**Kick-off: coaxial octocopter for cinema work**

An aerial-filming rental house wants a camera drone with eight rotors in four coaxial pairs and a three-axis stabilised camera head. It fits out each craft for one production and changes lenses and accessories on location. We plan 60 a year.

**Camera set.** The standard set is a box camera (106 x 98 x 105 mm, 1.45 kg with lens and battery, two 1/4-20 sockets 28 mm apart) and a 0.35 kg video transmitter (138 x 88 x 26 mm, two M4 threads 67 mm apart). The head must also carry 4.5 kg on its camera mount.

**Picture.**
- Endless pan; tilt from straight up to 60° down; a level horizon at 60° of bank.
- 180°/s reached within 0.2 s.
- No part of the craft in a level shot, all round, with lenses that see up to 25° below their axis.
- No rotor shake in the picture.

**Flight.**
- 8.3 kg ready to fly with the standard set, on a 44.4 V supply.
- Three-minute takes with the standard set; packs are changed between takes.
- At most 1 m wide over the turning propellers.
- 2 g manoeuvres; the structure must also hold 2 g at 4.5 kg.
- Landings at 0.6 m/s, on grass 40 mm high.
- A controlled landing after any one motor or its drive electronics fails.
- Dry weather, dusty sets.

**On location.** Crews rebalance the head, and take off head and camera, without tools. The head must fit the house's stands (38 mm dovetail, 45° flanks), and the camera its tripod heads (54 mm plate, 60° flanks). Accessories use STANAG 4694 rail. A damaged arm is changed without soldering.

**Shop.** We weld, turn, mill, print plastics, cut and fold sheet, and assemble electronics. Regular suppliers cast, forge, extrude, mould, grind, bend tube, make circuit boards and coat metal. None of them lays up carbon.

# The design

**Where the camera stands**

The level shot all round settles the layout. Slung below, the head would need legs of about 450 mm, and they would cross the picture at every turn of pan. I put it on top, over the nose. With the tilt axis 431 mm above the ground, the lens looks out at 461 mm. The upper propellers reach about 212 mm. The worst sight line is to a rear propeller tip, 436 mm from the lens and 249 mm lower, which is 30° down. Steep downward shots will show the craft, and I accept that.

Two six-cell packs in series give 44.4 V. They lie side by side behind the head and balance it. The centre of mass still falls about 13 mm ahead of the rotor centre, so the front rotors carry 0.5 + 13/399 = 53%, and about 55% once the head is balanced.

Straight arms at body height would put the lower propellers in the ground. Feet 72 mm taller would cure that, but would lift an already high mass over a narrow stance. I crank the arms up instead, at 50°, and keep 29 mm feet. The lowest turning part is then a motor stud, 53 mm up. The pods lean 5° inward.

**Lift, and what is left when a drive stops**

I expect 9.5 kg with the standard set, or 11.7 N a rotor. For an 11 inch propeller the ideal power is 11.7^1.5/√(2 x 1.2 x 0.0616) = 104 W. Doubled for blade drag and the neighbour's wake, at 7,000 rpm, that is 0.28 N m. The bought motors give 0.45 N m rated and 0.9 N m peak, direct drive.

Two four-channel speed controllers each serve one level, so losing one leaves a complete quadcopter. A front rotor then needs about 0.6 N m. At 4.5 kg it needs about 0.9, which leaves no margin.

For structure I take 2.5 g with 4.5 kg aboard. The craft then weighs 12.6 kg with about 60% on the front, so a front pod pulls 92 N. A 25 x 1 mm aluminium tube sees 92 x 217 mm = 20 N m at its root clamp. Its section modulus is 435 mm³, so the stress is 46 MPa. A round tube can turn in its clamp, so each end gets a bonded square nylon sleeve, and screw tips pin clamp, sleeve and tube together. The phase wires run inside.

The body is two laser-cut aluminium plates, 2 mm below and 3 mm above, on 38 mm posts. Carbon would be lighter, but we have no source. The speed controllers lie on the bottom plate, which is their heat sink.

**Keeping rotor shake out of the picture**

The head stands on four stacks of three silicone rings. A sleeve in each stack sets its height, so the through screw can be tight while every ring is squeezed by 1.4 mm. Head and standard set weigh about 4.2 kg. On an estimated 350 N/mm they bounce at √(350,000/4.2)/2π = 46 Hz, against 117 Hz from the rotors in a hover.

At 2.5 g sideways with 4.5 kg aboard, about 7 kg push with 172 N, some 310 mm above the plates. That is 53 N m, and up to 280 N on one ear when it acts toward a corner. I estimate 130 MPa in the top plate, which is why it is 3 mm thick.

**The head**

Geared motors would bring backlash into the picture, so all three axes use the same frameless motor, direct drive, with 0.42 N m rated and 1.2 N m peak. Reaching 180°/s in 0.2 s takes 15.7 rad/s². About pan the 4.5 kg payload, the other two motors and the arms make some 0.05 kg m², so pan needs 0.8 N m. Roll and tilt turn less mass and need less. A 5 mm balancing error costs 4.5 x 9.81 x 0.005 = 0.22 N m, within the rating.

A level roll axis would put its motor straight behind the camera. I slant the axis by 38°. The motor then sits 191 x sin 38° = 118 mm lower, and the pan arm rises that much less. The price is bank: the roll axis can now swing the tilt axis out of the deck's plane by at most 90° - 38° = 52°.

The roll bearings carry the hardest overhang: about 5 kg at 146 mm, or 7.2 N m per g. Their pressure centres lie 33 mm apart, so the small rear bearing takes 217 N per g. Its 1.77 kN static rating is reached at about 8 g. A 0.7 m/s landing on the rigid feet gives an estimated 6.6 g.

Pan turns endlessly through a slip ring. Roll and tilt lead their harness through hollow shafts, and a pin in a groove stops each before the harness winds up. The flange's step turns inside the housing's rim with 0.4 mm all round. That should keep dust out without the friction of a contact seal, but it does not keep rain out.

Pan arm, roll arm, platform and camera plate slide for balance, with 46 mm of travel at pan, 28 at roll and 48 at the plate. On the first three a brass wedge takes out the play both ways. Head and camera come off by a hand-worked jaw and a sprung catch. Four spring contacts behind the head carry power and commands, so no wire crosses its sliding face.

**Making, wiring and putting together**

At 60 a year I avoid tools where I can. Flat plates are laser-cut. Gimbal links, clamps and jaws are milled, so their pockets have round corners. Panels, feet and arm sleeves are nylon powder prints. Only the damper rings, at 720 a year, get a mould. Bearings, motors, propellers and speed controllers are bought.

Main leads are 8 AWG through a 150 A fuse. Each flight motor has a three-pole plug inside the body. The packs' leads are tied down at the tail, away from the lower propeller.

The arms are built first, then the bottom plate with its electronics, then panels and arms. The body's wiring is finished before the deck closes it; the leads of the head's four contacts come up through a window in the deck. Tray, dampers and head follow, and propellers go on last. To change an arm, the crew opens the deck, parts two motor plugs and the lamp's plug, and undoes the root screws.

**Against the brief**

- Mass 8.3 kg: missed. I estimate 9.5 kg; aluminium plates and milled gimbal links are the main reasons. Without carbon I see no cheap cure: will the house accept this, plus what the changes below add?
- 44.4 V: met, 2 x 22.2 V.
- Standard set's threads: met, with screws 28 mm apart for the camera and 67 mm for the transmitter.
- Three-minute take: met on paper. I count on 73 A, about twice what the shafts take (8 x 208 W); from 80% of 6 Ah that gives 3.9 minutes, to be flown. At 4.5 kg it falls to about 2.6.
- 4.5 kg on the mount: not shown. It balances with the roll slide 2 mm from its stop. A hover then asks each front motor for 0.28 x 18.5/11.7 = 0.44 N m, against 0.45 rated, on an estimated blade drag. The roll slide needs more travel, and the flight motors more rated torque.
- Width 1 m: met, 865 mm.
- Aim: met for pan, which is endless, and for tilt, which runs from 112° up to 214° down.
- Level horizon at 60° of bank: missed. Looking ahead or astern, the slanted roll axis holds it level to 52° at most. The slant must come well below 90° - 60° = 30°, where roll could no longer correct the horizon. That raises the roll motor, lengthens the pan arm and adds overhang, so the small roll bearing must be checked again for landings.
- 180°/s in 0.2 s: met on paper for one axis at a time, with 0.8 of 1.2 N m at pan, since the controller gives peak current to only one. Does the house need it on several at once? Then the head's supply must be sized for that.
- Clear level shot: met only in a hover, 30° against 25°. Once the craft leans by more than a few degrees, the raised propellers can enter a shot on that side. Does the house need it clear in flight too? Each further degree lifts a rear tip, 556 mm from the pan axis, by 556 x sin 1° = 10 mm, and costs at least that much column.
- Rotor shake: to be tested. The head also rocks on its rings at an estimated 10 Hz on the ground and 20 Hz in flight, which the gimbal must correct.
- 2 g: for structure at 4.5 kg, not fully shown. At 2.5 g the straight tube's 46 MPa and the top plate's estimated 130 lie under the 240 at which 6061-T6 yields, but the arm's bends and bonded sleeves are still to be worked out, fatigue included. For lift with the standard set, met on paper: a front motor gives about 2 x 0.28 x 1.1 = 0.62 N m of its 0.9 peak. The lift takes about 73 x 2^1.5 = 206 A, which the flight controller allows for five seconds.
- Landing at 0.6 m/s: to be tested. Grass of 40 mm: met for the rotors, with 53 mm; the body's floor, 29 mm up, sits in the grass. The feet must be taller than the grass and stand wider, so that the craft can't tip onto its turning propellers; how wide is to be worked out at 4.5 kg.
- Failed motor or drive: to be flown with the standard set; not assured at 4.5 kg. The series packs and their one fuse remain single points of failure. The flight motors need more peak torque, sized for a lost level at 4.5 kg, and the supply two twelve-cell packs in parallel, each with a fuse that carries the craft alone. Of this list's changes the model has only the rail's cross slots so far, and it must not be released without the others.
- Dust: to be tested.
- Work without tools: met, by levers, thumb screw, wing knob and sprung catches. Both dovetails: met, 38 mm with 45° flanks and 54 mm with 60°.
- Accessory rail: met. The profile alone would shut out clamps with a cross bar, so three cross slots are milled in, 5.23 mm wide, 3 mm deep and 10 mm apart. The rail's two screw heads lie below the slots' floor.
- Solder-free arm: the arm's own wires all unplug. Whether the contacts' four leads let the deck be laid aside is to be tested.
- Making cost: not costed.

design.py (build123d, millimetres) builds the pieces and their assembly, and ends with product, the parts list, where each made piece names the folder of its shop programs. Its other words: bodies: what moves as one, the first standing still; joins: how the copies of a body hold; joints: a tree, each at 0 in the pose drawn; after: joints that move first; holds_by: the pair that keeps a setting, or hand, or load; stops: copies that meet at the end of a range; followers: pushed along until they touch; cables: drawn only; order: each copy with the way it comes from, and how far; show: about six seconds of the product at work; yearly: how many are made in a year; spec: the ratings, loads, sizes and flows of such a product; drives: what moves each axis; tools: tool points with their payload; balances: it walks, flies, swims or balances. Part 1 of 5:

FILE: design.py
"""Coaxial octocopter for cinema work: four gull-wing arms, eight rotors, and a three-axis gimbal on a damped plate.

The nose points to -y; +x is port. The feet stand on z = 0.
"""

import math
from functools import cache

from build123d import *


PITCH = {2: 0.4, 3: 0.5, 4: 0.7, 5: 0.8, 6: 1}  # metric coarse
CLEAR = {2: 2.4, 3: 3.4, 4: 4.5, 5: 5.5}
SINK_D = 6.8  # countersink for ISO 10642 M3
BORE_D = 6  # counterbore for ISO 4762 M3
GRIP = 0.04
PRINT_PLAY = 0.4  # between a printed wall and the plate above it

# Body
PLATE, MOUNT_T = 3, 4
FLOOR_T, DECK_T = 2, 3
FOOT_H = 29
GAP = 38  # between the plates of the body, and of a pod
FLOOR_Z = FOOT_H + FLOOR_T
ROOF_Z = FLOOR_Z + GAP
DECK_Z = ROOF_Z + DECK_T
BODY_HALF = 62
NOSE_Y, NOSE_HALF = -198, 36
TAIL_Y = 238
BODY_CORNER = 6
POST_D = 6
POST_X = 53
CHEEK_POST, NOSE_POST = (POST_X, -172), (18, -172)
SIDE_POST_Y, TAIL_POST_Y = (-38, 56), (200, 228)  # the first props the ear of the rear damper
SOCKET_POST = (POST_X, 141)  # with the next post it takes the pull on the battery plugs
FLOOR_VENTS = [(20, -104, -64), (44, 68, 142), (96, 156, 174), (76, 222, 232)]  # width, y0, y1
SIDE_VENTS, VENT_R = [(34, -142, (26, 42)), (30, 198, (36, 22))], 4.5  # x, y, size
ROOF_WINDOWS = [(88, -164, -46), (100, -30, 102), (100, 112, 196), (100, 204, 232)]  # width, y0, y1; the last lies over the main fuse
WINDOW_R, POST_BOSS_R, PAD_WINDOW, EAR_BLEND = 9, 7, (16, 34), 4

# Arms: x runs out along the arm from the middle of its root
ROOT_X, ROOT_Y, ARM_SWEEP = 75, 100, 25
ARM_Z = FLOOR_Z + GAP / 2
TUBE_D, TUBE_WALL, BEND_R = 25, 1, 50
ROOT_RUN, CRANK_RUN, POD_RUN = 47, 94, 128  # root to first kink, kink to kink, kink to rotor axis
CRANK_ANGLE, POD_LEAN = 50, 5
ROOT_CLAMP_X, POD_CLAMP_X = 14, 22.5
CLAMP_T, CLAMP_W, CLAMP_WAIST, CLAMP_FOOT = 7, 46, 37, 7.5
CLAMP_SCREW_Y, CLAMP_THREAD, PIN_HOLE_D = 18.5, 7, 3.1
ROOT_END, POD_END = ROOT_CLAMP_X + CLAMP_T / 2, POD_CLAMP_X + CLAMP_T / 2
SLEEVE_SQUARE, SLEEVE_CORNER_D, SLEEVE_MOUTH_D = 27.5, 33.5, 27.1
BOND_PLAY = 0.3
SLEEVE_BORE = TUBE_D + BOND_PLAY
SLEEVE_LIP, SLEEVE_LIP_D = 1.2, 22.4  # keeps the wires off the cut end of the tube
ROOT_TAPER, POD_TAPER = 5.5, 18
CLAMP_HOLE, CLAMP_HOLE_R = SLEEVE_SQUARE + BOND_PLAY, 4.5
FOOT_TOP, FOOT_SOLE, FOOT_R = (31, 24), (25, 20), 7
FOOT_FLUTES, FOOT_FLUTE = (26.8, 21.8), (8, 14)  # their pitch; diameter and height
FOOT_SCREW_X, FOOT_ROOF, FOOT_WALL, CLINCH_D = 5, 8, 2.5, 4.2

# Pods and rotors
LAMP_X, LAMP_SIDE, LAMP_FRONT, LAMP_WALL = 41, 31, 33, 1.2
LAMP_PEG, LAMP_PEG_D = (29.5, 19), 2.7
LAMP_BOARD_X, LAMP_BOARD = 35, (32, GAP - 0.6, 1)
WIRE_SLOT_X, WIRE_SLOT, WIRE_SLOT_R, BUSH_WALL = 31, (9, 14), 3, 0.8
MOTOR_D, MOTOR_H, MOTOR_STUD = 47, 38, 20
MOTOR_BASE_D, MOTOR_BASE_H, MOTOR_PCD = 31, 6, 25  # four M3 on a 25 circle
MOTOR_STATOR_D, MOTOR_STACK = 41, 14
MOTOR_BEARING_Z = (2.5, 27)
PROP_D, PROP_PITCH, PROP_HUB_D, PROP_HUB_H = 280, 127, 20, 9  # 11 x 5 inch, three blades
PROP_CHORDS = [(6, 12), (25, 21), (45, 28), (65, 28), (85, 25), (105, 21), (125, 15), (PROP_D / 2, 7)]  # radius, chord

# Equipment between the plates
STACK_PITCH = 30.5  # the usual board stack, M3
ESC_SIZE, ESC_Y, ESC_BASE = (54, 58), (-30, 30), 4.5  # lower rotors, upper rotors; both lie on the bottom plate in thermal compound, and it is their heat sink
ESC_TOP = FLOOR_Z + ESC_BASE + 1.6
ESC_CAN, ESC_CAN_GRID, ESC_CAN_Y = (10, 16.5), (24, 10.5, 2, 4), -6  # a hover's ripple of 20 A on each controller is 2.5 A a can, of their rated 3
ARM_PLUG, ARM_PLUG_NOSE, ARM_PLUG_PITCH = (21, 8.5, 14), (18.5, 6, 7), 5.5  # MR60, three poles, keyed
ARM_PLUG_X, ARM_PLUG_Y, ARM_PLUG_Z, HOLDER_Y, HOLDER_T, HOLDER_WALL = 36.5, 44, {1: 57, -1: 46}, 38, 5, 1.4
FC_Y, FC_Z = -78, FLOOR_Z + 10
VIDEO_Y, VIDEO_PITCH = -135, 25.5  # M2
BOARD_T, THIN_BOARD_T = 1.6, 1.2
POWER_Y, POWER_SIZE, POWER_PITCH, POWER_Z = 100, (66, 62), (56, 52), FLOOR_Z + 10
MAIN_PADS, ESC_PADS, SIDE_PADS = (17, 24.5), ((8, -25.5), (18, -25.5)), ((29.5, -4), (29.5, -13), (29.5, 4))  # on the power board, to both sides
MIDDLE_PAD_Y, SENSE_PAD_Y = 27, -28
REGULATOR_X, REGULATOR_Y, REGULATOR_PITCH, REGULATOR_SIZE = (-46, -17, 8), 165, 30, (24, 38, 12)
RECEIVER_Y, DIPOLE, DIPOLE_SEAT = 202, (4, 75), (-3, 7)
FUSE_X, FUSE_Y, FUSE_SIZE, FUSE_PITCH, FUSE_EAR, FUSE_STUDS = 10, 216, (46, 16, 14), 54, 2, 30
SOCKET_Y, SOCKET_PITCH, SOCKET_SIZE, SOCKET_POLES = 170.5, 42, (34, 16), 16  # QS8, one over the other in the port wall of the tail, far from the compass
SOCKET_Z, SOCKET_WALL, SOCKET_FLANGE, SOCKET_ENDS, BATTERY_PLUG_L = (ARM_Z - 8.2, ARM_Z + 8.2), 3, (48, 5), (-12, 10), 20
SOCKET_KEY = 3  # two bevelled corners at the minus pole let the plug in one way only
MAIN_D, ESC_LEAD_D, PHASE_D = 6.3, 5, 2.9  # 8, 10 and 16 AWG

# Nose, flanks and tail
PANEL_T, FLANK_L = 2, 132
PANEL_X = BODY_HALF - 1.5
POST_SLEEVE_D = 9
NOSE_GAP, NOSE_CHEEK, NOSE_TIP_Y = 21, 3.5, -216
EYE_AT, EYE_TILT = (-194, 56), 25
GUARD_AT, GUARD_D, GUARD_L = (-212.5, 44.2), 5, 20  # the bar under the lens
AERIAL_FOOT, AERIAL_WAY, AERIAL_L = (72, -11, 62), (13, 3, 15), 194
SMA_D, SMA_FLATS, SMA_NUT_T, SMA_WASHER_T, SMA_FACE, SMA_WALL = 6.35, 8, 1.8, 0.5, -2.4, 3  # SMA bulkhead, 1/4-36
GPS_AT, GPS_TURN, GPS_SIZE, STALK_D = (-80, 286, 54), 25, 27, (9, 5.6)

# Battery
TRAY_T, TRAY_RISE, TRAY_HALF = 2, 8, 58
TRAY_Z = DECK_Z + TRAY_RISE
PAD_T = 2
BATTERY_SIZE, BATTERY_Y = (57, 190, 76), 110
BATTERY_Z = TRAY_Z + TRAY_T + PAD_T
STRAP_W, STRAP_T, STRAP_Y = 20, 1.2, (34, 182)
TIE_X, TIE_Y, TIE_Z, TIE_W = 70, 218, DECK_Z + 1, 10  # a tie on a saddle of the tail cover keeps the packs' leads out of the lower propeller
SADDLE_L, SADDLE_H, SADDLE_BAR, SADDLE_ROOT, TIE_SLOT = 15, 7, 3, 16, (TIE_W + 0.6, 2)
LEAD_PITCH = MAIN_D + 0.1
BUNDLE = LEAD_PITCH + MAIN_D  # four leads, two by two

# Damped plate and adapter: x and y from the pan axis
PAN_Y = -102
DAMPER_X, DAMPER_Y, DAMPER_EAR = 72, 64, 13
RING_D, RING_H, RING_COLLAR_D, RING_COLLAR_H = 22, 7.5, 11, 0.9
RING_FREE, RING_BORE = RING_H + 1.4, 6.8  # as moulded: it grips its sleeve, and the stack squeezes it
SPACER_D, SPACER_BORE, SPACER_H, SLEEVE_EDGE = 7, 5.2, 3 * RING_H + DECK_T + MOUNT_T, 0.2
DAMPER_WASHER = (5.3, 15, 1)
MOUNT_Z, MOUNT_SIZE, MOUNT_WINDOW, MOUNT_BLEND = DECK_Z + RING_H, (74, 98), (44, 84), 25
ADAPTER_Y, ADAPTER_BASE, ADAPTER_BASE_T, ADAPTER_POSTS, ADAPTER_RISE = 7, (70, 84), 7, (58, 70), 9
ADAPTER_Z = MOUNT_Z + MOUNT_T + ADAPTER_RISE
ADAPTER_BLOCK, ADAPTER_H, ADAPTER_CORNER, ADAPTER_STEP, ADAPTER_BLEND = (52, 70), 23, 6, (1.2, 12), 4.2
SHOE_DOVETAIL, SHOE_DOVETAIL_H, DOVETAIL_LAND = 38, 6, 1.5  # 38 dovetail with 45 degree flanks (Arca type)
ADAPTER_BED, ADAPTER_TOE, ADAPTER_LIP = ADAPTER_H - SHOE_DOVETAIL_H, SHOE_DOVETAIL / 2 + DOVETAIL_LAND, 5
ADAPTER_ROOF, ADAPTER_POCKET, ADAPTER_WINDOW, BACKSTOP = ADAPTER_BED - 2, (46.5, 65), (26, 52), (25, 4.5, ADAPTER_H + 13)
JAW_TOP, JAW_EDGE, JAW_LIP, JAW_THREAD = ADAPTER_H + 4, 4, 3.5, 10
JAW_T, JAW_L, JAW_Y, JAW_SCREW, JAW_SCOOP_Y = 12, 44, -6, (0, 13), -4
JAW_LEG, JAW_HOOK, JAW_HEEL = (5, 30), (3, 2.5), 1.5  # the hook of each loose jaw takes the lift of its flank
CONTACT_SIZE, CONTACT_Z, CONTACT_PITCH, CONTACT_SINK = (20, 6.5), 7.5, 4, 0.5  # spring contacts between adapter and shoe
LATCH_D, LATCH_THREAD, LATCH_PIN, LATCH_TRAVEL, LATCH_POST = 6, 10, 3, 3.5, 11  # index plunger, the safety catch of both dovetails
SHOE_LATCH_AT = (25.5, 25.5, 5)  # the end of its thread

# Gimbal column
SHOE_Z = ADAPTER_Z + ADAPTER_H
SHOE_H, SHOE_FRONT, SHOE_SPIGOT_H = 13, -24, 9
SHOE_WALL, SHOE_THREAD, SHOE_FLOOR, SHOE_SUMP, SHOE_SUMP_Z = 1.5, 4.5, 2, (25, 46), -4
COLUMN_Z = SHOE_Z + SHOE_H
COLUMN_W, COLUMN_L, COLUMN_Y, COLUMN_R, COLUMN_WALL = 50, 56, 14, 14, 1.5
COLUMN_BACK = COLUMN_Y + COLUMN_L / 2
COLUMN_NECK, COLUMN_H, COLUMN_DECK, COLUMN_SPIGOT_H = 39, 47.5, 3, 1.2
COLUMN_SCREW_Y, COLUMN_SCREW_Z = (4, 24), 4.5
COLUMN_PAD, COLUMN_PAD_Z, COLUMN_PAD_THREAD, LEAD_HOLE_D = 26, 43, 5, 6.5  # the hole passes a JST SH plug
SLIP_RING_PITCH, SLIP_RING_STUB, SLIP_RING_HOLE_D, DECK_HOLE_R, DECK_HOLE_D = 18, 16.5, 8, 21.5, 6
CONTROLLER_SIZE, CONTROLLER_Y, CONTROLLER_RISE, CONTROLLER_PITCH = (37, 38), 11, 3, 22
CONTROLLER_SOCKETS = {"feed": (0, 13), "slip ring": (11.7, 0), "pan": (0, -12.2), "dial": (-15, -4.2), "display": (-15, 4.2)}  # on the board
DIAL_Y, DIAL_D, DIAL_Z, DIAL_H = -20, 26, 19, 15
DIAL_SCREW, DIAL_SEAT, DIAL_POCKET, DIAL_LEAD = (6, -17.5), 10, (23, 8.6), (-5, COLUMN_Y - COLUMN_L / 2, 13)
SIDE_SCREW_PITCH = 22
SIDE_CLAMP, SIDE_CLAMP_FRONT, SIDE_PLATE_T = (48, 40, 12), 31, 4
SIDE_LUG_AT, SIDE_LUG_D, SIDE_LUG_T = (-4, -12), 11, 4.5
SIDE_GROOVES, SIDE_GROOVE = [(-12, 10), (-6, 5), (19, 5), (26, 13)], (2.5, 0.6)  # a zigzag to each side of the clamp's middle, and a straight one on it
NATO_W, NATO_H, NATO_TIP, NATO_ENDS = 21.2, 6, (3.5, 4), (-17, 27)  # NATO accessory rail (STANAG 4694), with 45 degree flanks
NATO_SLOT, NATO_SLOT_PITCH, NATO_SEAT = (5.23, 3), 10.01, 1.2  # width and depth of its cross slots; the heads of its screws seat so low that they stay under the slots' floor
NATO_GAP, NATO_LIP, NATO_ROOF = 0.5, 1, NATO_H + 0.3  # heights of the clamp's underside, lips and seat
INSERT = (4, 6, 5)  # inside thread, outside thread, length
WEDGE_STUD, LONG_STUD, SIDE_STUD = 12, 16, 20  # of the levers and the thumb screw

# Gimbal motor, three alike: z runs from the front bearing toward the output
DRUM_D, DRUM_RIM, DRUM_RIM_D, DRUM_BACK = 60, 1, 57.4, -32.5
DRUM_SEAM_Z, DRUM_SEAM = -26, (0.5, 0.3)
DRUM_HOLE_R, DRUM_HOLE_D, DRUM_HOLE_DEPTH, DRUM_HOLE_STEP = 27.5, 3.2, 27, 9  # lightening holes, in threes between the screws
# 71807 and 71901, back to back: at 25 degrees their pressure centres lie 33 apart. Their static ratings of 4.05 and 1.77 kN bear the roll axis
# at 8 g with the rated payload, and at 16 g with this camera; a landing at 0.7 m/s gives 6.6 and 8.8 g.
FRONT_BEARING, REAR_BEARING = (35, 47, 7), (12, 24, 6)
FRONT_SEAT_D, REAR_SEAT_D = FRONT_BEARING[1] + 0.01, REAR_BEARING[1] - 0.01  # H6 and M7
FRONT_JOURNAL_D, REAR_JOURNAL_D = FRONT_BEARING[0] + 0.01, REAR_BEARING[0] - 0.01  # k5 and g6: one ring of each slides, so that the pair can be preloaded and the motor comes apart
FRONT_WALL, FRONT_WALL_D = FRONT_BEARING[2] + 1, 44.5
STATOR_D, STATOR_BORE, STATOR_L, STATOR_Z, WINDING_H = 50, 35, 14, -12.5, 4
STATOR_SEAT_D, WINDING_ROOM_D = STATOR_D + 0.05, 48
ROTOR_D, ROTOR_BORE, ROTOR_L, ROTOR_Z, ROTOR_SHOULDER_D = 33.8, 26, 18, -10.5, 29  # the front bearing passes over the rotor
FLANGE_Z, FLANGE_HOLES, FLANGE_STEP_D, SEAM = 5, (21, 37), 56.6, 0.5
SHAFT_SHOULDER_D, SHAFT_STEP_Z, SHAFT_BORE, SHAFT_ROOM_D, SHAFT_ROOM_Z = 38, -18, 6, 22.5, -14
PILOT_D, PILOT_DEPTH, PILOT_H = 29, 10.5, 1.5
BEARING_SPACER = (REAR_BEARING[0] + 0.05, 15, 2)  # between the shaft's step and the rear inner ring
REAR_BEARING_Z = SHAFT_STEP_Z - BEARING_SPACER[2]
LOCK_WASHER, LOCK_WASHER_Z = (10.5, 16, 1), REAR_BEARING_Z - REAR_BEARING[2]
NUT_THREAD, NUT_PITCH, NUT_D, NUT_FACE_D, NUT_T, NUT_SLOT = 10, 0.75, 18, 13.5, 4, (3, 2)  # KM0; at 5 N m it clamps washer, ring and spacer to the step with 2.5 kN
NUT_Z, RELIEF_W, RELIEF_D = LOCK_WASHER_Z - LOCK_WASHER[2], 1.2, 8.8
MAGNET, MAGNET_Z = (12, 8, 3), NUT_Z - NUT_T - 0.5  # it is bonded to the shaft, against a shoulder that stands clear of the nut
END_BOSS_D, END_BOSS_Z, END_HOLE_D, END_HUB_D, END_HUB_Z = 25.6, REAR_BEARING_Z + 1.2, 21.5, 36, -29
END_WEB_Z, END_FLOOR_Z, END_BACK, END_RECESS_D = -31, -33, -36, 46
END_SCREW_R, END_SCREW_HOLE, END_SCREW_BORE, END_THREAD = 27, 2.2, (4.1, 2.2), 5.5
COLUMN_SCREW_R, COLUMN_THREAD, LEAD_IN = 27.4, 9, 0.3
WAY_W, WAY_IN, WAY_OUT, WAY_GAP = 6.5, 18.2, 28.6, 20  # slots for the harness and the phase leads, and the gap in the lips that centre on the end plate
DRIVER_D, DRIVER_HOLE, DRIVER_T, DRIVER_Z = 42, 13, 1, -33.5
DRIVER_SCREW_R, DRIVER_SCREW_TURN, DRIVER_PAD_D = 16, (45, 225, 315), 5
DRIVER_IN, DRIVER_OUT, DRIVER_PHASES = (0, 14), (90, 14), (-19.4, 1.9)  # angle and radius of the two sockets; x and pitch of the phase pads
CAP_H, CAP_FACE_D, CAP_DISH_D = 4, 50, 42
NECK_W, NECK_T, NECK_Z, NECK_X = 31, 16, -16, 35
TENON_W, TENON_T, TENON_L, TENON_R, TENON_LEAD, TENON_SCREW, TENON_BORE = 23.8, 12, 18, 3.2, 0.5, (10, 6.5), 6
LOCK_W, LOCK_PLAY, LOCK_DEPTH, LOCK_T, LOCK_END, LOCK_TRAVEL = 6, 0.1, 2.2, 1.95, -31.2, 3.5
LOCK_SCREW_Z, LOCK_SCREW, LOCK_THREAD = -9.5, (3, 2, 3), (DRUM_D - WINDING_ROOM_D) / 2 - LOCK_DEPTH  # shoulder, its length, the thread's length
LOCK_BUTTON, LOCK_BUTTON_Z, LOCK_NOTCH_R = (15, 7.4, 6), -23.5, 1.6
DETENT, DETENT_SEAT_D, DETENT_BALL, DETENT_STROKE, DETENT_SINK_D = (4, 5), 4.1, 3, 0.8, 2.4  # a ball plunger in the button, and a countersink for it at each end of the travel
DETENT_RISE = DETENT_BALL / math.sqrt(2) - DETENT_SINK_D / 2  # of the ball's centre over the groove's floor
STOP_PIN, STOP_R, STOP_HOLE, STOP_GROOVE = (3, 6), 26.2, (3.05, 3.5), (3.3, 2.4)  # the end stop of roll and tilt
PAN_LOCK_TURN, LOCK_NOTCHES = 67.5, (22.5, 90, 142)

# Gimbal links; the three axes meet at AXES_Z over the pan motor
AXES_Z, ROLL_SLANT = 431, 38
PAN_Z = COLUMN_Z + COLUMN_H - END_BACK
ROLL_BACK, TILT_OUT = 191, 102  # from the axes' point to each motor
PAN_POSE, ROLL_POSE, TILT_POSE = -14, -4.5, -1.5
ROLL_RANGE, TILT_RANGE = (-95, 240), (-112, 214)
LINK_W, LINK_T, LINK_R, LINK_EDGE = 30, 14, 5, 1
LINK_WALL = (NECK_T - TENON_T - 0.1) / 2
LINK_FLOOR, LINK_LEDGE, COVER_T, CHANNEL_R = 3, 0.75, 1.5, 4.2
TONGUE_T, TONGUE_H, TONGUE_PLAY = 1, 8, 0.1  # the cover laps both walls: 2.7 MPa in the bond at 2.5 g with the rated payload
MOUTH_L, MOUTH_DEPTH, MOUTH_R = TENON_L + 2, 25, 3.1  # each link ends in a closed socket for the tenon, whose bond sees 3 MPa of shear in that case
LINK_KNEE_R, LINK_CROOK_R, LINK_TIP_R = 12, 6, 5.5
PAN_SLIDE, ROLL_SLIDE = (-11, 35), (-11, 17)  # where on its arm each motor's axis can be set for balance; the rated payload on the camera plate needs 15 in roll
SLIDE_SLOT, SLIDE_SLOT_PAST = 7, 4  # the harness's slot outruns the slide at each end
CATCH_GROOVE, CATCH_BOSS, CATCH_SEAT, CATCH_L = (3.2, 2.8), 4, 24.5, 12  # a screw's tip runs in a closed groove of the cover, and ends the slide
WEDGE_L, WEDGE_FACE, WEDGE_BACK, WEDGE_TOP, WEDGE_SCREW, WEDGE_HOLE = 12, 2.5, 6, 4.5, 1, (4.1, 2.5)  # from the middle of its 45 degree face
WEDGE_ROOM, WEDGE_ROOM_R, WEDGE_PLAY = (-5.5, 9), 2.6, 0.4
PAN_TIP = -50
PAN_PANEL, PAN_PANEL_FROM = (40, 20, 0.4), 27
TILT_HOLE_D, PILOT_PLAY = 7, 0.05
PAN_CAP_H, PAN_CAP_SINK, PAN_CAP_SEAM_Z = 19.5, 3.5, 13  # the roll arm swings clear over it, however the slides are set
LINK_PLAY, CAP_EDGE, CAP_SKIN, CAP_BLOCK, CAP_HOLLOW_R = 0.2, 2, 2, (29, 6.5), 3.2  # the blocks carry screws and wedge
TICK, TICK_PITCH = (3, 0.5, 0.2), 5  # of the balancing scales: length, width, depth
ROLL_SCALE, ROLL_SCALE_Z = (-50, 45), 2
ROLL_TIP, ROLL_ELBOW, ROLL_CORNER = 54, 124, -85
ROLL_PANEL, ROLL_PANEL_Y = (42, 18, 0.4), 62
ROLL_CAP_D, ROLL_CAP_H, ROLL_CAP_SINK, ROLL_CAP_BOSS, CLAMP_SLIT = 50, 19.5, 3.5, (17, 28), 0.5
ROLL_RIBS, ROLL_RIB = [((-9, 12), (4, -3)), ((1, 13), (11, 12)), ((11, 12), (15, 1)), ((-16, -12), (16, -12))], (2.5, 0.8)

# Cradle: x from the axes' point along the tilt axis, y backward, z up
TILT_ARM_X = FLANGE_Z - TILT_OUT
TILT_ARM_T, TILT_ARM_W, TILT_ARM_TOP, TILT_ARM_FOOT, TILT_ARM_R = 15, 32, 26, -118, 2
TILT_POCKET, TILT_POCKET_AT, TILT_POCKET_PITCH, TILT_FLOOR = (25, 25.5), (1.5, -67.5), 27.5, 3
TILT_BEVEL, TILT_BEVEL_END, BEVEL_OVERRUN = 3, -29, 0.6  # the edge on which the collar's wedge bears
TILT_SCALE, TILT_SCALE_Z = (-100, -30), 8
CATCH_AT, CATCH_THREAD, TILT_SEAM_Y, TILT_SEAM = (10, -113.5), 6, -104, 0.3
PORT_ROOM, PORT_FLOOR, PORT_COVER_T = (28, 47), 4, 1
SENSOR_SIZE, SENSOR_SCREWS, SENSOR_RISE, SENSOR_HOLE_D, SENSOR_SOCKET_X, COVER_RISE = (27.6, 45), [(0, 11), (0, -11)], 3, 6, 8.2, 6
USB_SHELL, USB_NOSE, USB_DEPTH = (8.94, 3.3, 6.8), (8.3, 2.5, 6.65), 6.2  # USB Type-C
PORT_Z, PORT_SLOT, PORT_SLOT_R = (16, 0, -16), (12.6, 6.8), 1.6  # each passes the standard's overmould of 12.35 x 6.5
PORT_X = PORT_FLOOR + SENSOR_RISE + THIN_BOARD_T + USB_SHELL[1] / 2
PLATFORM_TOP, PLATFORM_T, PLATFORM_W, PLATFORM_END = -47, 13, 36, 62
COLLAR_X, COLLAR_L, COLLAR_W, COLLAR_H = TILT_ARM_X - 4, 27, 44, 25
COLLAR_SCREW_Z, COLLAR_PLAY, COLLAR_RELIEF_D, COLLAR_BOSS = 1, 0.1, 4, (16, 29, 19)
CAMERA_X, CAMERA_Z = 32, -23
RAIL_W, RAIL_T, RAIL_FRONT, RAIL_BACK, RAIL_FLANK, RAIL_GRIP = 54, 11, -112, 26, 30, 5  # 60 degree dovetail, as on video heads
RAIL_JAW_T, RAIL_JAW_EDGE, RAIL_JAW_SCREW_Z, RAIL_JAW_THREAD, SUPPORT_THREAD = 9, 3, -4, 8.5, 4.5
RAIL_SLIDE, RAIL_FLUTE, RAIL_GROOVE_W, RAIL_GROOVE_X = (-40, 8), (-104, -47), 3.2, 21.2  # the catch's pin runs in the first of two grooves in the starboard flank
RAIL_LATCH_AT = (CAMERA_X - 25, 0, 7.5)  # the end of its thread
RAIL_POCKET_W, RAIL_SKIN, RAIL_ROOF = 39, 1.2, 2
CAMERA_SCREW_Y, CAMERA_SCREW_D, CAMERA_SCREW_HOLE, CAMERA_SCREW_L = (-18, 10), 6.35, 6.8, 22.2  # 1/4-20 x 7/8
CAMERA_SCREW_OUT, CAMERA_THREAD = 4.5, 5.5  # tripod connection, ISO 1222: how far the screw stands out, and the depth of the socket
RISER, RISER_BOSS_D, RISER_H = (38, 56), 16, CAMERA_Z - PLATFORM_TOP - RAIL_T
RAIL_WEB = CAMERA_SCREW_L - RISER_H - CAMERA_SCREW_OUT  # under the heads of the camera screws
CAMERA_SIZE, CAMERA_Y, LENS_Z, LENS_D, LENS_L = (106, 98, 105), -1, 53, 63, 65
FILTER_D, FILTER_T, FILTER_PITCH, FILTER_Z = 58, 3, 0.75, LENS_L - 4
CAMERA_BATTERY_Z = 19
SENDER, SENDER_AT, SENDER_SCREW_X, SENDER_DROP = (138, 88, 26), (10, 6), (-25, 42), 5  # the video transmitter
SENDER_SINK_D, SENDER_SINK = 8, 4.5

BUSHES = {  # hole, length
    "Deck bush": (DECK_HOLE_D, COLUMN_DECK), "Neck bush": (TENON_BORE, 22), "Shaft bush": (SHAFT_BORE, SHAFT_ROOM_Z - MAGNET_Z + MAGNET[2]), "Tilt bush": (TILT_HOLE_D, PORT_FLOOR + PILOT_H),
}

UP = (Align.CENTER, Align.CENTER, Align.MIN)
DOWN = (Align.CENTER, Align.CENTER, Align.MAX)
SIDES = (1, -1)


def sin(degrees):
    return math.sin(math.radians(degrees))


def cos(degrees):
    return math.cos(math.radians(degrees))


def tan(degrees):
    return math.tan(math.radians(degrees))


def polar(radius, degrees):
    return radius * cos(degrees), radius * sin(degrees)


def grid(width, length, x=0, y=0):
    return [(x + i * width / 2, y + j * length / 2) for j in SIDES for i in SIDES]


def both_sides(points):
    return [(side * x, y) for x, y in points for side in SIDES]


def facing(point, out):
    """A place at point whose z axis looks along out."""
    return Location(Plane(origin=point, z_dir=out))


def placed(point, x_way, z_way):
    return Location(Plane(origin=point, x_dir=x_way, z_dir=z_way))


def spot(frame, *point):
    return tuple(round(v, 4) for v in (frame * Pos(*point)).position)


def way(frame, *direction):
    return tuple(round(v, 6) for v in ((frame * Pos(*direction)).position - frame.position).normalized())


def drilled(d, depth):
    Cylinder(d / 2, depth, align=DOWN, mode=Mode.SUBTRACT)


def tapped(d, depth):
    """A blind thread, and the drill's run-out below it."""
    drilled(d, depth)
    drilled(d - PITCH[d], depth + 2 * PITCH[d])


def countersunk(depth):
    drilled(CLEAR[3], depth)
    Cone(CLEAR[3] / 2, SINK_D / 2, (SINK_D - CLEAR[3]) / 2, align=DOWN, mode=Mode.SUBTRACT)


def turned(*points):
    """The half section of a piece that is round about z, as (diameter, z)."""
    with BuildSketch(Plane.XZ) as section:
        Polygon(*[(d / 2, z) for d, z in points], align=None)
    return section.sketch


def corners_at(sketch, *points):
    return [min(sketch.vertices(), key=lambda v: math.dist((v.X, v.Y), p)) for p in points]


def milled_corners(radius):
    """Gives a pocket's sketch the round corners that a mill leaves."""
    offset(amount=-radius)
    offset(amount=radius)


def slot_between(a, b, width):
    SlotCenterPoint(((a[0] + b[0]) / 2, (a[1] + b[1]) / 2), b, width)


# Places that repeat
KINK = (ROOT_RUN + CRANK_RUN * cos(CRANK_ANGLE), 0, CRANK_RUN * sin(CRANK_ANGLE))
POD_ON_ARM = Pos(KINK) * Rot(0, -POD_LEAN, 0) * Pos(POD_RUN, 0, 0)
QUARTERS = [(1, -1), (-1, -1), (-1, 1), (1, 1)]  # front port, front starboard, rear starboard, rear port
ARMS = [Pos(i * ROOT_X, j * ROOT_Y, ARM_Z) * Rot(0, 0, math.degrees(math.atan2(j * sin(ARM_SWEEP), i * cos(ARM_SWEEP)))) for i, j in QUARTERS]
PODS = [arm * POD_ON_ARM for arm in ARMS]
MOTOR_PLATES = [pod * Rot(flip, 0, 0) * Pos(0, 0, GAP / 2) for pod in PODS for flip in (0, 180)]
MOTORS = [plate * Pos(0, 0, PLATE) for plate in MOTOR_PLATES]
MOTOR_HOLES = [polar(MOTOR_PCD / 2, 45 + 90 * k) for k in range(4)]
POD_HOLES = grid(2 * POD_CLAMP_X, 2 * CLAMP_SCREW_Y)
ROOT_HOLES = [spot(arm, x, y, 0)[:2] for arm in ARMS for x, y in grid(2 * ROOT_CLAMP_X, 2 * CLAMP_SCREW_Y)]
FOOT_HOLES = [spot(arm, side * FOOT_SCREW_X, 0, 0)[:2] for arm in ARMS for side in SIDES]
TRAY_POSTS = both_sides([(POST_X, SIDE_POST_Y[1]), (POST_X, TAIL_POST_Y[0])])
TRAY_HOLES = [Pos(x, y - BATTERY_Y, TRAY_T) for x, y in TRAY_POSTS]
PLAIN_POSTS = [*both_sides([CHEEK_POST, NOSE_POST, (POST_X, SIDE_POST_Y[0]), (POST_X, TAIL_POST_Y[1])]), SOCKET_POST]
POSTS = PLAIN_POSTS + TRAY_POSTS
STACK_HOLES, FC_HOLES = grid(STACK_PITCH, STACK_PITCH), grid(STACK_PITCH, STACK_PITCH, y=FC_Y)
ESC_HOLES = [hole for y in ESC_Y for hole in grid(STACK_PITCH, STACK_PITCH, y=y)]
ARM_PLUGS = [placed((i * ARM_PLUG_X, j * ARM_PLUG_Y, ARM_PLUG_Z[level]), (1, 0, 0), (0, j, 0)) for i, j in QUARTERS for level in SIDES]
VIDEO_HOLES = grid(VIDEO_PITCH, VIDEO_PITCH, y=VIDEO_Y)
POWER_HOLES = grid(*POWER_PITCH, y=POWER_Y)
REGULATOR_HOLES = [(x, REGULATOR_Y + side * REGULATOR_PITCH / 2) for x in REGULATOR_X for side in SIDES]
FUSE_HOLES = [(FUSE_X + side * FUSE_PITCH / 2, FUSE_Y) for side in SIDES]
SOCKETS = [placed((PANEL_X - SOCKET_WALL, SOCKET_Y, z), (0, side, 0), (1, 0, 0)) for side, z in zip(SIDES, SOCKET_Z)]  # of the starboard pack, of the port pack; x points to the plus pole
SOCKET_SCREWS = [socket * Pos(side * SOCKET_PITCH / 2, 0, SOCKET_WALL) for socket in SOCKETS for side in SIDES]
DAMPERS = grid(2 * DAMPER_X, 2 * DAMPER_Y, y=PAN_Y)
ADAPTER_HOLES = grid(*ADAPTER_POSTS, y=ADAPTER_Y)
AERIALS = [facing((side * AERIAL_FOOT[0], *AERIAL_FOOT[1:]), (side * AERIAL_WAY[0], *AERIAL_WAY[1:])) for side in SIDES]
DIPOLES = [facing((x, TAIL_Y - 2.5, FLOOR_Z + 11), out) for x, out in ((36, (5, 4, 0)), (-32, (-1, 2, 2)))]  # clear of the plates, and nearly square to each other
EYE = Pos(0, *EYE_AT) * Rot(-EYE_TILT, 0, 0)
GUARD = facing((0, *GUARD_AT), (1, 0, 0))
GPS = Pos(GPS_AT) * Rot(0, 0, GPS_TURN)
STALK_ROOT, STALK_TIP = Vector(-44, TAIL_Y - 7.5, FLOOR_Z + 6), Vector(spot(GPS, 0, -GPS_SIZE / 2 - 1, 2))

COLLAR_RELIEFS = grid(TILT_ARM_T - 2, TILT_ARM_W - 2, TILT_ARM_X + TILT_ARM_T / 2)
RAIL_JAW_HOLE = facing((PLATFORM_END, 0, RAIL_JAW_SCREW_Z), (1, 0, 0))
SHOE_LATCH = facing((SHOE_LATCH_AT[0] + LATCH_THREAD, SHOE_LATCH_AT[1], ADAPTER_H + SHOE_LATCH_AT[2]), (1, 0, 0))  # on the adapter
RAIL_LATCH = facing((RAIL_LATCH_AT[0] - LATCH_THREAD, *RAIL_LATCH_AT[1:]), (-1, 0, 0))  # on the platform
LATCH_HOLE = facing((COLUMN_W / 2, *SHOE_LATCH_AT[1:]), (1, 0, 0))  # in the shoe
CONTROLLER_SCREWS = grid(CONTROLLER_PITCH, CONTROLLER_PITCH, y=CONTROLLER_Y)

# Each wedge: x toward its screw, y toward the roof that backs it. On a link it bears on the round edge, and presses the link into the opposite corner.
LINK_CORNER = LINK_R * (1 - cos(45))
PAN_WEDGE = placed((0, LINK_CORNER - LINK_W / 2, LINK_T - LINK_CORNER), (0, -1, 0), (-1, 0, 0))  # on the pan cap
ROLL_WEDGE = placed((0, LINK_W / 2 - LINK_CORNER, LINK_T - LINK_CORNER), (0, 1, 0), (1, 0, 0))  # on the roll cap
COLLAR_WEDGE = placed((TILT_ARM_X + TILT_ARM_T - TILT_BEVEL / 2, (TILT_BEVEL - TILT_ARM_W) / 2, COLLAR_SCREW_Z), (0, -1, 0), (0, 0, 1))  # on the platform
SIDE_WEDGE = placed(((NATO_W - NATO_H + NATO_TIP[1]) / 2, SIDE_SCREW_PITCH / 2, (NATO_TIP[1] + NATO_H) / 2), (1, 0, 0), (0, -1, 0))  # on the side clamp
WEDGE_TIP = placed((WEDGE_BACK - WEDGE_HOLE[1], WEDGE_SCREW, 0), (0, 0, 1), (1, 0, 0))  # where the screw bears, on the wedge
PAN_CATCH = facing((0, CATCH_SEAT, LINK_T / 2), (0, 1, 0))
ROLL_CATCH = facing((0, -CATCH_SEAT, LINK_T / 2), (0, -1, 0))
TILT_CATCHES = [facing((x, y, 0), (0, 0, -1)) for x, y in both_sides([CATCH_AT])]
TILT_TICKS = [placed((-TILT_ARM_W / 2, y, TILT_SCALE_Z), (0, 0, 1), (-1, 0, 0)) for y in range(TILT_SCALE[0], TILT_SCALE[1] + 1, TICK_PITCH)]
SUPPORT_HOLES = [facing((x, RAIL_FRONT, 4.5), (0, -1, 0)) for x in (-10.5, 0, 10.5)]
SIDE_HOLES = [(0, 0), (0, SIDE_SCREW_PITCH)]
END_SCREWS = [polar(END_SCREW_R, 45 + 90 * k) for k in range(4)]
COLUMN_SCREWS = [polar(COLUMN_SCREW_R, 90 * k) for k in range(4)]
DRIVER_SCREWS = [polar(DRIVER_SCREW_R, turn) for turn in DRIVER_SCREW_TURN]
FLANGE_SCREWS = grid(*FLANGE_HOLES)
STOP_HOLES = [facing((*polar(STOP_R, turn), SEAM), (0, 0, -1)) for turn in (sum(ROLL_RANGE) / 2 - 90, -sum(TILT_RANGE) / 2 - ROLL_SLANT)]  # for roll, for tilt
TENON_SCREWS = [(NECK_X + TENON_SCREW[0], side * TENON_SCREW[1]) for side in SIDES]

BASE = Pos(0, PAN_Y, 0)
COLUMN = BASE * Pos(0, 0, COLUMN_Z)
DISPLAY = placed((0, COLUMN_BACK, 24), (1, 0, 0), (0, 1, 0))  # on the column
PAN = BASE * Rot(0, 0, PAN_POSE)
SLANT = PAN * Pos(0, 0, AXES_Z) * Rot(-ROLL_SLANT, 0, 0)  # y runs back and down along the roll axis
ROLL = SLANT * Rot(0, ROLL_POSE, 0)
CRADLE = ROLL * Rot(ROLL_SLANT + TILT_POSE, 0, 0)
PAN_DRUM_TURN = 45
DECK_HOLE = polar(DECK_HOLE_R, PAN_DRUM_TURN + DRIVER_IN[0])
PAN_SIDE_SCREWS = [Rot(0, 0, turn - PAN_DRUM_TURN) * facing((DRUM_D / 2, 0, COLUMN_Z + COLUMN_PAD_Z + SIDE_SCREW_PITCH - PAN_Z), (1, 0, 0)) for turn in (0, 180)]
DRUMS = [  # pan, roll, tilt; x toward the neck
    BASE * Pos(0, 0, PAN_Z) * Rot(0, 0, PAN_DRUM_TURN),
    SLANT * placed((0, ROLL_BACK, 0), (0, 0, -1), (0, -1, 0)),
    ROLL * placed((-TILT_OUT, 0, 0), (0, 1, 0), (1, 0, 0)),
]
SHAFTS = [
    PAN * Pos(0, 0, PAN_Z) * Rot(0, 0, 90),
    ROLL * placed((0, ROLL_BACK, 0), (1, 0, 0), (0, -1, 0)),
    CRADLE * placed((-TILT_OUT, 0, 0), (0, 1, 0), (1, 0, 0)),
]
LOCKS = [drum * Rot(0, 0, turn) * placed((DRUM_D / 2 - LOCK_DEPTH, 0, LOCK_SCREW_Z), (0, 0, 1), (1, 0, 0)) for drum, turn in zip(DRUMS, (PAN_LOCK_TURN, 180, 180))]
PAN_ARM_Z = PAN_Z + FLANGE_Z
PAN_ARM = PAN * placed((0, 0, PAN_ARM_Z), (0, 1, 0), (1, 0, 0))
TILT_ARM = SHAFTS[2] * Pos(0, 0, FLANGE_Z)
CAMERA = CRADLE * Pos(CAMERA_X, CAMERA_Y, CAMERA_Z)
TRANSMITTER = CRADLE * Pos(*SENDER_AT, PLATFORM_TOP - PLATFORM_T - SENDER_DROP)


# ---------------------------------------------------------------- airframe


def body_outline():
    """The plan of both body plates, with a pad under each arm root."""
    inner, outer = (spot(ARMS[3], ROOT_END + 1, side * (CLAMP_W / 2 + 1), 0)[:2] for side in (-1, 1))
    half = [(NOSE_HALF, NOSE_Y), (BODY_HALF, -176), (BODY_HALF, -140), (outer[0], -outer[1]), (inner[0], -inner[1]), (BODY_HALF, -64),
            (BODY_HALF, 64), inner, outer, (BODY_HALF, 140), (BODY_HALF, TAIL_Y)]
    with BuildSketch() as plan:
        Polygon(*half, *[(-x, y) for x, y in reversed(half)], align=None)
        fillet(plan.vertices().filter_by(lambda v: abs(v.X) > BODY_HALF + 1), 2)
        fillet(corners_at(plan, *both_sides(p for p in half if p[0] <= BODY_HALF)), BODY_CORNER)
    return plan.sketch


def make_bottom_plate():
    with BuildPart() as plate:
        with BuildSketch():
            add(body_outline())
            for width, y0, y1 in FLOOR_VENTS:
                with Locations((0, (y0 + y1) / 2)):
                    RectangleRounded(width, y1 - y0, VENT_R, mode=Mode.SUBTRACT)
            for x, y, size in SIDE_VENTS:
                with Locations(both_sides([(x, y)])):
                    RectangleRounded(*size, VENT_R, mode=Mode.SUBTRACT)
        extrude(amount=FLOOR_T)
        with Locations(ROOT_HOLES + POSTS + ESC_HOLES + FC_HOLES + POWER_HOLES + FUSE_HOLES + REGULATOR_HOLES):
            Hole(CLEAR[3] / 2)
        with Locations(FOOT_HOLES):
            Hole(CLINCH_D / 2)
        with Locations(VIDEO_HOLES):
            Hole(CLEAR[2] / 2)
    return plate.part


def make_top_plate():
    """At 2.5 g with the rated payload a damper puts up to 280 N on its ear, and 130 MPa into the plate."""
    with BuildSketch() as windows:
        for width, y0, y1 in ROOF_WINDOWS:
            with Locations((0, (y0 + y1) / 2)):
                RectangleRounded(width, y1 - y0, WINDOW_R)
        with Locations(POSTS + ROOT_HOLES):
            Circle(POST_BOSS_R, mode=Mode.SUBTRACT)
        milled_corners(POST_BOSS_R)
    with BuildPart() as plate:
        with BuildSketch() as plan:
            add(body_outline())
            for x, y in DAMPERS:  # ears for the dampers
                with Locations((x - math.copysign(DAMPER_EAR, x), y)):
                    SlotCenterToCenter(2 * DAMPER_EAR, 2 * DAMPER_EAR)
            fillet(corners_at(plan, *[(math.copysign(BODY_HALF, x), y + side * DAMPER_EAR) for x, y in DAMPERS for side in SIDES]), EAR_BLEND)
            add(windows.sketch, mode=Mode.SUBTRACT)
            with Locations([Pos(0, 0, -ARM_Z) * arm for arm in ARMS]):  # between the clamps of each root
                RectangleRounded(*PAD_WINDOW, POST_BOSS_R, mode=Mode.SUBTRACT)
        extrude(amount=DECK_T)
        with Locations(ROOT_HOLES + POSTS):
            Hole(CLEAR[3] / 2)
        with Locations(DAMPERS):
            Hole(RING_COLLAR_D / 2)
    return plate.part


def clamp_side():
    half, step = GAP / 2, (CLAMP_W - CLAMP_WAIST) / 2
    return [(CLAMP_W / 2, -half), (CLAMP_W / 2, CLAMP_FOOT - half), (CLAMP_WAIST / 2, CLAMP_FOOT + step - half),
            (CLAMP_WAIST / 2, half - CLAMP_FOOT - step), (CLAMP_W / 2, half - CLAMP_FOOT), (CLAMP_W / 2, half)]


def make_arm_clamp():
    """Holds an arm's square end between two plates, at the root and at the pod alike. The arm runs along x."""
    half, side = GAP / 2, clamp_side()
    with BuildPart() as clamp:
        with BuildSketch(Plane.YZ) as outline:
            Polygon(*side, *[(-y, z) for y, z in reversed(side)], align=None)
            fillet(outline.vertices().filter_by(lambda v: abs(v.X) < CLAMP_W / 2 - 1), 3.5)
            fillet(outline.vertices().filter_by(lambda v: abs(v.Y) > half - 1), 0.5)
            RectangleRounded(CLAMP_HOLE, CLAMP_HOLE, CLAMP_HOLE_R, mode=Mode.SUBTRACT)
        extrude(amount=CLAMP_T / 2, both=True)
        with Locations([facing((0, i * CLAMP_SCREW_Y, j * half), (0, 0, j)) for i in SIDES for j in SIDES]):
            tapped(3, CLAMP_THREAD)
        with Locations([facing((0, i * CLAMP_WAIST / 2, 0), (0, i, 0)) for i in SIDES]):
            drilled(3, 6)  # M3 for the screws whose tips pin the arm
    return clamp.part


def make_arm_tube():
    with BuildPart() as tube:
        with BuildLine():
            FilletPolyline((-ROOT_END, 0, 0), (ROOT_RUN, 0, 0), KINK, spot(POD_ON_ARM, POD_END, 0, 0), radius=BEND_R)
        with BuildSketch(Plane.YZ.offset(-ROOT_END)):
            Circle(TUBE_D / 2)
            Circle(TUBE_D / 2 - TUBE_WALL, mode=Mode.SUBTRACT)
        sweep()
        with Locations([frame * facing((side * x, TUBE_D, 0), (0, 1, 0)) for frame, x in ((Pos(), ROOT_CLAMP_X), (POD_ON_ARM, POD_CLAMP_X)) for side in SIDES]):
            drilled(PIN_HOLE_D, 2 * TUBE_D)
    return tube.part


def arm_sleeve(clamp_x, taper):
    """The square end of an arm, bonded over the tube. Its corners run out in a cone toward +x."""
    end = clamp_x + CLAMP_T / 2
    lip = [(-end, SLEEVE_BORE / 2), (-end, SLEEVE_LIP_D / 2), (-end - SLEEVE_LIP, SLEEVE_LIP_D / 2), (-end - SLEEVE_LIP, SLEEVE_CORNER_D / 2)]
    with BuildPart() as sleeve:
        with BuildSketch():
            Polygon(*lip, (end, SLEEVE_CORNER_D / 2), (end + taper, SLEEVE_MOUTH_D / 2), (end + taper, SLEEVE_BORE / 2), align=None)
        revolve(axis=Axis.X)
        Box(4 * (end + taper), SLEEVE_SQUARE, SLEEVE_SQUARE, mode=Mode.INTERSECT)
        with Locations([facing((side * clamp_x, SLEEVE_SQUARE, 0), (0, 1, 0)) for side in SIDES]):
            drilled(CLEAR[3], 2 * SLEEVE_SQUARE)
    return sleeve.part


def make_root_sleeve():
    return arm_sleeve(ROOT_CLAMP_X, ROOT_TAPER)


def make_pod_sleeve():
    return arm_sleeve(POD_CLAMP_X, POD_TAPER)

def make_foot():
    with BuildPart() as foot:
        for z, size, radius in ((0, FOOT_SOLE, FOOT_R - 1), (FOOT_H, FOOT_TOP, FOOT_R)):
            with BuildSketch(Plane.XY.offset(z)):
                RectangleRounded(*size, radius)
        loft()
        with Locations(grid(*FOOT_FLUTES)):
            Cylinder(FOOT_FLUTE[0] / 2, FOOT_FLUTE[1], align=UP, mode=Mode.SUBTRACT)
        with Locations([(side * FOOT_SCREW_X, 0, FOOT_H) for side in SIDES]):
            drilled(CLEAR[3], FOOT_ROOF)
        with BuildSketch():
            RectangleRounded(*(size - 2 * FOOT_WALL for size in FOOT_SOLE), FOOT_R - 1 - FOOT_WALL)
        extrude(amount=FOOT_H - FOOT_ROOF, taper=-4, mode=Mode.SUBTRACT)
    return foot.part


def lamp_outline():
    side = [(POD_END, CLAMP_W / 2), (LAMP_SIDE, CLAMP_W / 2), (LAMP_X, LAMP_FRONT / 2)]
    return [(x, -y) for x, y in side] + side[::-1]


def make_motor_plate():
    with BuildPart() as plate:
        with BuildSketch() as outline:
            Polygon(*[(-POD_CLAMP_X - 4.8, side * CLAMP_W / 2) for side in SIDES], *lamp_outline()[1:-1], align=None)
            fillet(outline.vertices().group_by(Axis.X)[0], 1)
            fillet(outline.vertices().filter_by(lambda v: v.X > 0), 4)
            with Locations((WIRE_SLOT_X, 0)):
                RectangleRounded(*WIRE_SLOT, WIRE_SLOT_R, mode=Mode.SUBTRACT)
            with Locations([(0, side * 17.5) for side in SIDES]):
                SlotOverall(24, 5, mode=Mode.SUBTRACT)
            with Locations((-19, 0)):
                SlotOverall(22, 7, rotation=90, mode=Mode.SUBTRACT)
        extrude(amount=PLATE)
        Hole(6)  # clears the end of the motor's shaft
        with Locations(POD_HOLES + MOTOR_HOLES):
            Hole(CLEAR[3] / 2)
        with Locations([(LAMP_PEG[0], side * LAMP_PEG[1]) for side in SIDES]):
            Hole(LAMP_PEG_D / 2 + 0.15)
    return plate.part


def make_wire_bush():
    """Lines the slot in a motor plate; its collar seats on z = 0."""
    def section(inset):
        with BuildSketch() as outline:
            RectangleRounded(*(size - 2 * inset for size in WIRE_SLOT), WIRE_SLOT_R - inset)
        return outline.sketch

    with BuildPart() as bush:
        extrude(section(-BUSH_WALL), amount=BUSH_WALL)
        extrude(section(BOND_PLAY / 2), amount=-PLATE)
        extrude(section(BOND_PLAY / 2 + BUSH_WALL), amount=PLATE, both=True, mode=Mode.SUBTRACT)
    return bush.part


def make_lamp_cap():
    """Stands between the two motor plates, in which its pegs lie; the lamp board slides into its grooves."""
    with BuildPart() as cap:
        with BuildSketch() as section:
            Polygon(*lamp_outline(), align=None)
            fillet(section.vertices().filter_by(lambda v: v.X > POD_END + 1), 4)
            room = [(POD_END - 1, 16.5), (LAMP_BOARD_X - 1.5, 16.5), (LAMP_BOARD_X - 1.5, 14.5), (LAMP_X - LAMP_WALL, 14.5)]
            Polygon(*[(x, -y) for x, y in room], *room[::-1], align=None, mode=Mode.SUBTRACT)
            with Locations((LAMP_BOARD_X + LAMP_BOARD[2] / 2, 0)):
                Rectangle(LAMP_BOARD[2] + 0.3, LAMP_BOARD[0] + 0.3, mode=Mode.SUBTRACT)
        extrude(amount=(GAP - PRINT_PLAY) / 2, both=True)
        with Locations([(LAMP_PEG[0], side * LAMP_PEG[1]) for side in SIDES]):
            Cylinder(LAMP_PEG_D / 2, GAP + 4)
        with BuildSketch(Plane.YZ):  # its sides follow the waist of the clamp
            with Locations(Rot(0, 0, 0), Rot(0, 0, 180)):
                Polygon(*clamp_side()[1:-1], align=None)
        extrude(amount=LAMP_X, mode=Mode.SUBTRACT)
    return cap.part


def make_lamp_board():
    with BuildPart() as board:
        Box(*LAMP_BOARD, align=UP)
    return board.part


def make_power_board():
    with BuildPart() as board:
        with BuildSketch():
            RectangleRounded(*POWER_SIZE, 4)
        extrude(amount=BOARD_T)
        with Locations(grid(*POWER_PITCH)):
            Hole(1.6)
    return board.part


def make_nose_bracket():
    """Two cheeks for the pilot's camera, on two posts between the body plates."""
    back, top = NOSE_POST[1] + 3, ROOF_Z - PRINT_PLAY
    cheek = [(back, FLOOR_Z), (back, top), (NOSE_Y - 0.5, top), (NOSE_Y - 0.5, DECK_Z + 3), (NOSE_Y - 4, DECK_Z + 3),
             (NOSE_TIP_Y, 60), (NOSE_TIP_Y, 41), (NOSE_Y - 6, 40), (NOSE_Y + 8, FLOOR_Z)]
    with BuildPart() as bracket:
        for x in (NOSE_GAP / 2, -NOSE_GAP / 2 - NOSE_CHEEK):
            with BuildSketch(Plane.YZ.offset(x)):
                Polygon(*cheek[::-1], align=None)
                with Locations(EYE_AT):
                    Circle(CLEAR[2] / 2, mode=Mode.SUBTRACT)
                Polygon((-180, 36), (-180, 53), (-191, 48), (-186, 36), align=None, mode=Mode.SUBTRACT)
                Polygon((-199, 45), (-201, 53), (-211, 57), (-211, 47), align=None, mode=Mode.SUBTRACT)
            extrude(amount=NOSE_CHEEK, dir=(1, 0, 0))
        with Locations(GUARD):  # seats for the guard bar
            Cylinder(GUARD_D / 2 + 0.5, NOSE_GAP + 1)
            Cylinder(GUARD_D / 2 + 0.5, GUARD_L, mode=Mode.SUBTRACT)
            Cylinder(CLEAR[3] / 2, 2 * NOSE_GAP, mode=Mode.SUBTRACT)
        with Locations((0, back - PANEL_T / 2, FLOOR_Z)):
            Box(NOSE_GAP + 1, PANEL_T, 14, align=UP)
        with Locations([(x, y, FLOOR_Z) for x, y in both_sides([NOSE_POST])]):
            Cylinder(POST_SLEEVE_D / 2, GAP, align=UP)
            Cylinder(POST_D / 2 + 0.15, GAP, align=UP, mode=Mode.SUBTRACT)
    return bracket.part


def make_port_panel():
    """Closes the flank between the arm roots, and carries an aerial's socket and the sockets of two arms."""
    hood, low, high = (SIDE_POST_Y[1] - 3, ROOF_Z - 10), ARM_PLUG_Z[-1], ARM_PLUG_Z[1]
    holder = (ARM_PLUG[0] + 2 * HOLDER_WALL, HOLDER_T, high - low + ARM_PLUG[1] + 2 * HOLDER_WALL)
    with BuildPart() as panel:
        with Locations((PANEL_X - PANEL_T / 2, 0, FLOOR_Z)):
            Box(PANEL_T, FLANK_L, GAP - PRINT_PLAY, align=UP)
        with Locations((PANEL_X + 4, *hood)):  # hood over the service port
            Box(10, 24, 18)
        with BuildSketch(Plane.YZ.offset(PANEL_X - 1)):  # buttress of the aerial
            Polygon((-22, FLOOR_Z), (2, FLOOR_Z), (14, 58), (14, ROOF_Z - 4), (-22, ROOF_Z - 4), align=None)
        extrude(amount=3)
        with Locations(AERIALS[0] * Pos(0, 0, SMA_FACE)):
            Cylinder(7, 19.5, align=DOWN)
            drilled(SMA_D + 0.25, SMA_WALL)
        with BuildSketch(AERIALS[0] * Pos(0, 0, SMA_FACE - SMA_WALL)):  # keeps the socket from turning
            RegularPolygon(SMA_FLATS / 2 + 0.1, 6, major_radius=False)
        extrude(amount=-30, mode=Mode.SUBTRACT)
        with Locations((PANEL_X + 2, *hood)):
            Box(11, 21, 15, mode=Mode.SUBTRACT)
            with Locations((5, 0, 0)):
                Box(10, 10, 4, mode=Mode.SUBTRACT)
        with Locations([(PANEL_X, y, ARM_Z - 2) for y in (-59, -53, -47, 19, 25, 31)]):  # cooling slots
            Box(8, 3, 20, mode=Mode.SUBTRACT)
        with Locations([(ARM_PLUG_X, side * HOLDER_Y, (low + high) / 2) for side in SIDES]):
            Box(*holder)
            Box(PANEL_X - ARM_PLUG_X - 1, PANEL_T, holder[2], align=(Align.MIN, Align.CENTER, Align.CENTER))
        with BuildSketch(Plane.XZ):
            with Locations((ARM_PLUG_X, low), (ARM_PLUG_X, high)):
                RectangleRounded(ARM_PLUG[0] + BOND_PLAY, ARM_PLUG[1] + BOND_PLAY, 2)
        extrude(amount=ARM_PLUG_Y, both=True, mode=Mode.SUBTRACT)
        with Locations([(POST_X, y, FLOOR_Z) for y in SIDE_POST_Y]):
            Cylinder(POST_SLEEVE_D / 2, GAP, align=UP)
            with Locations((5, 0, 0)):
                Box(4, 3, GAP - PRINT_PLAY, align=UP)
            Cylinder(POST_D / 2 + 0.15, GAP, align=UP, mode=Mode.SUBTRACT)
    return panel.part


def make_starboard_panel():
    with BuildPart() as panel:
        add(mirror(make_port_panel(), about=Plane.YZ, mode=Mode.PRIVATE))
    return panel.part
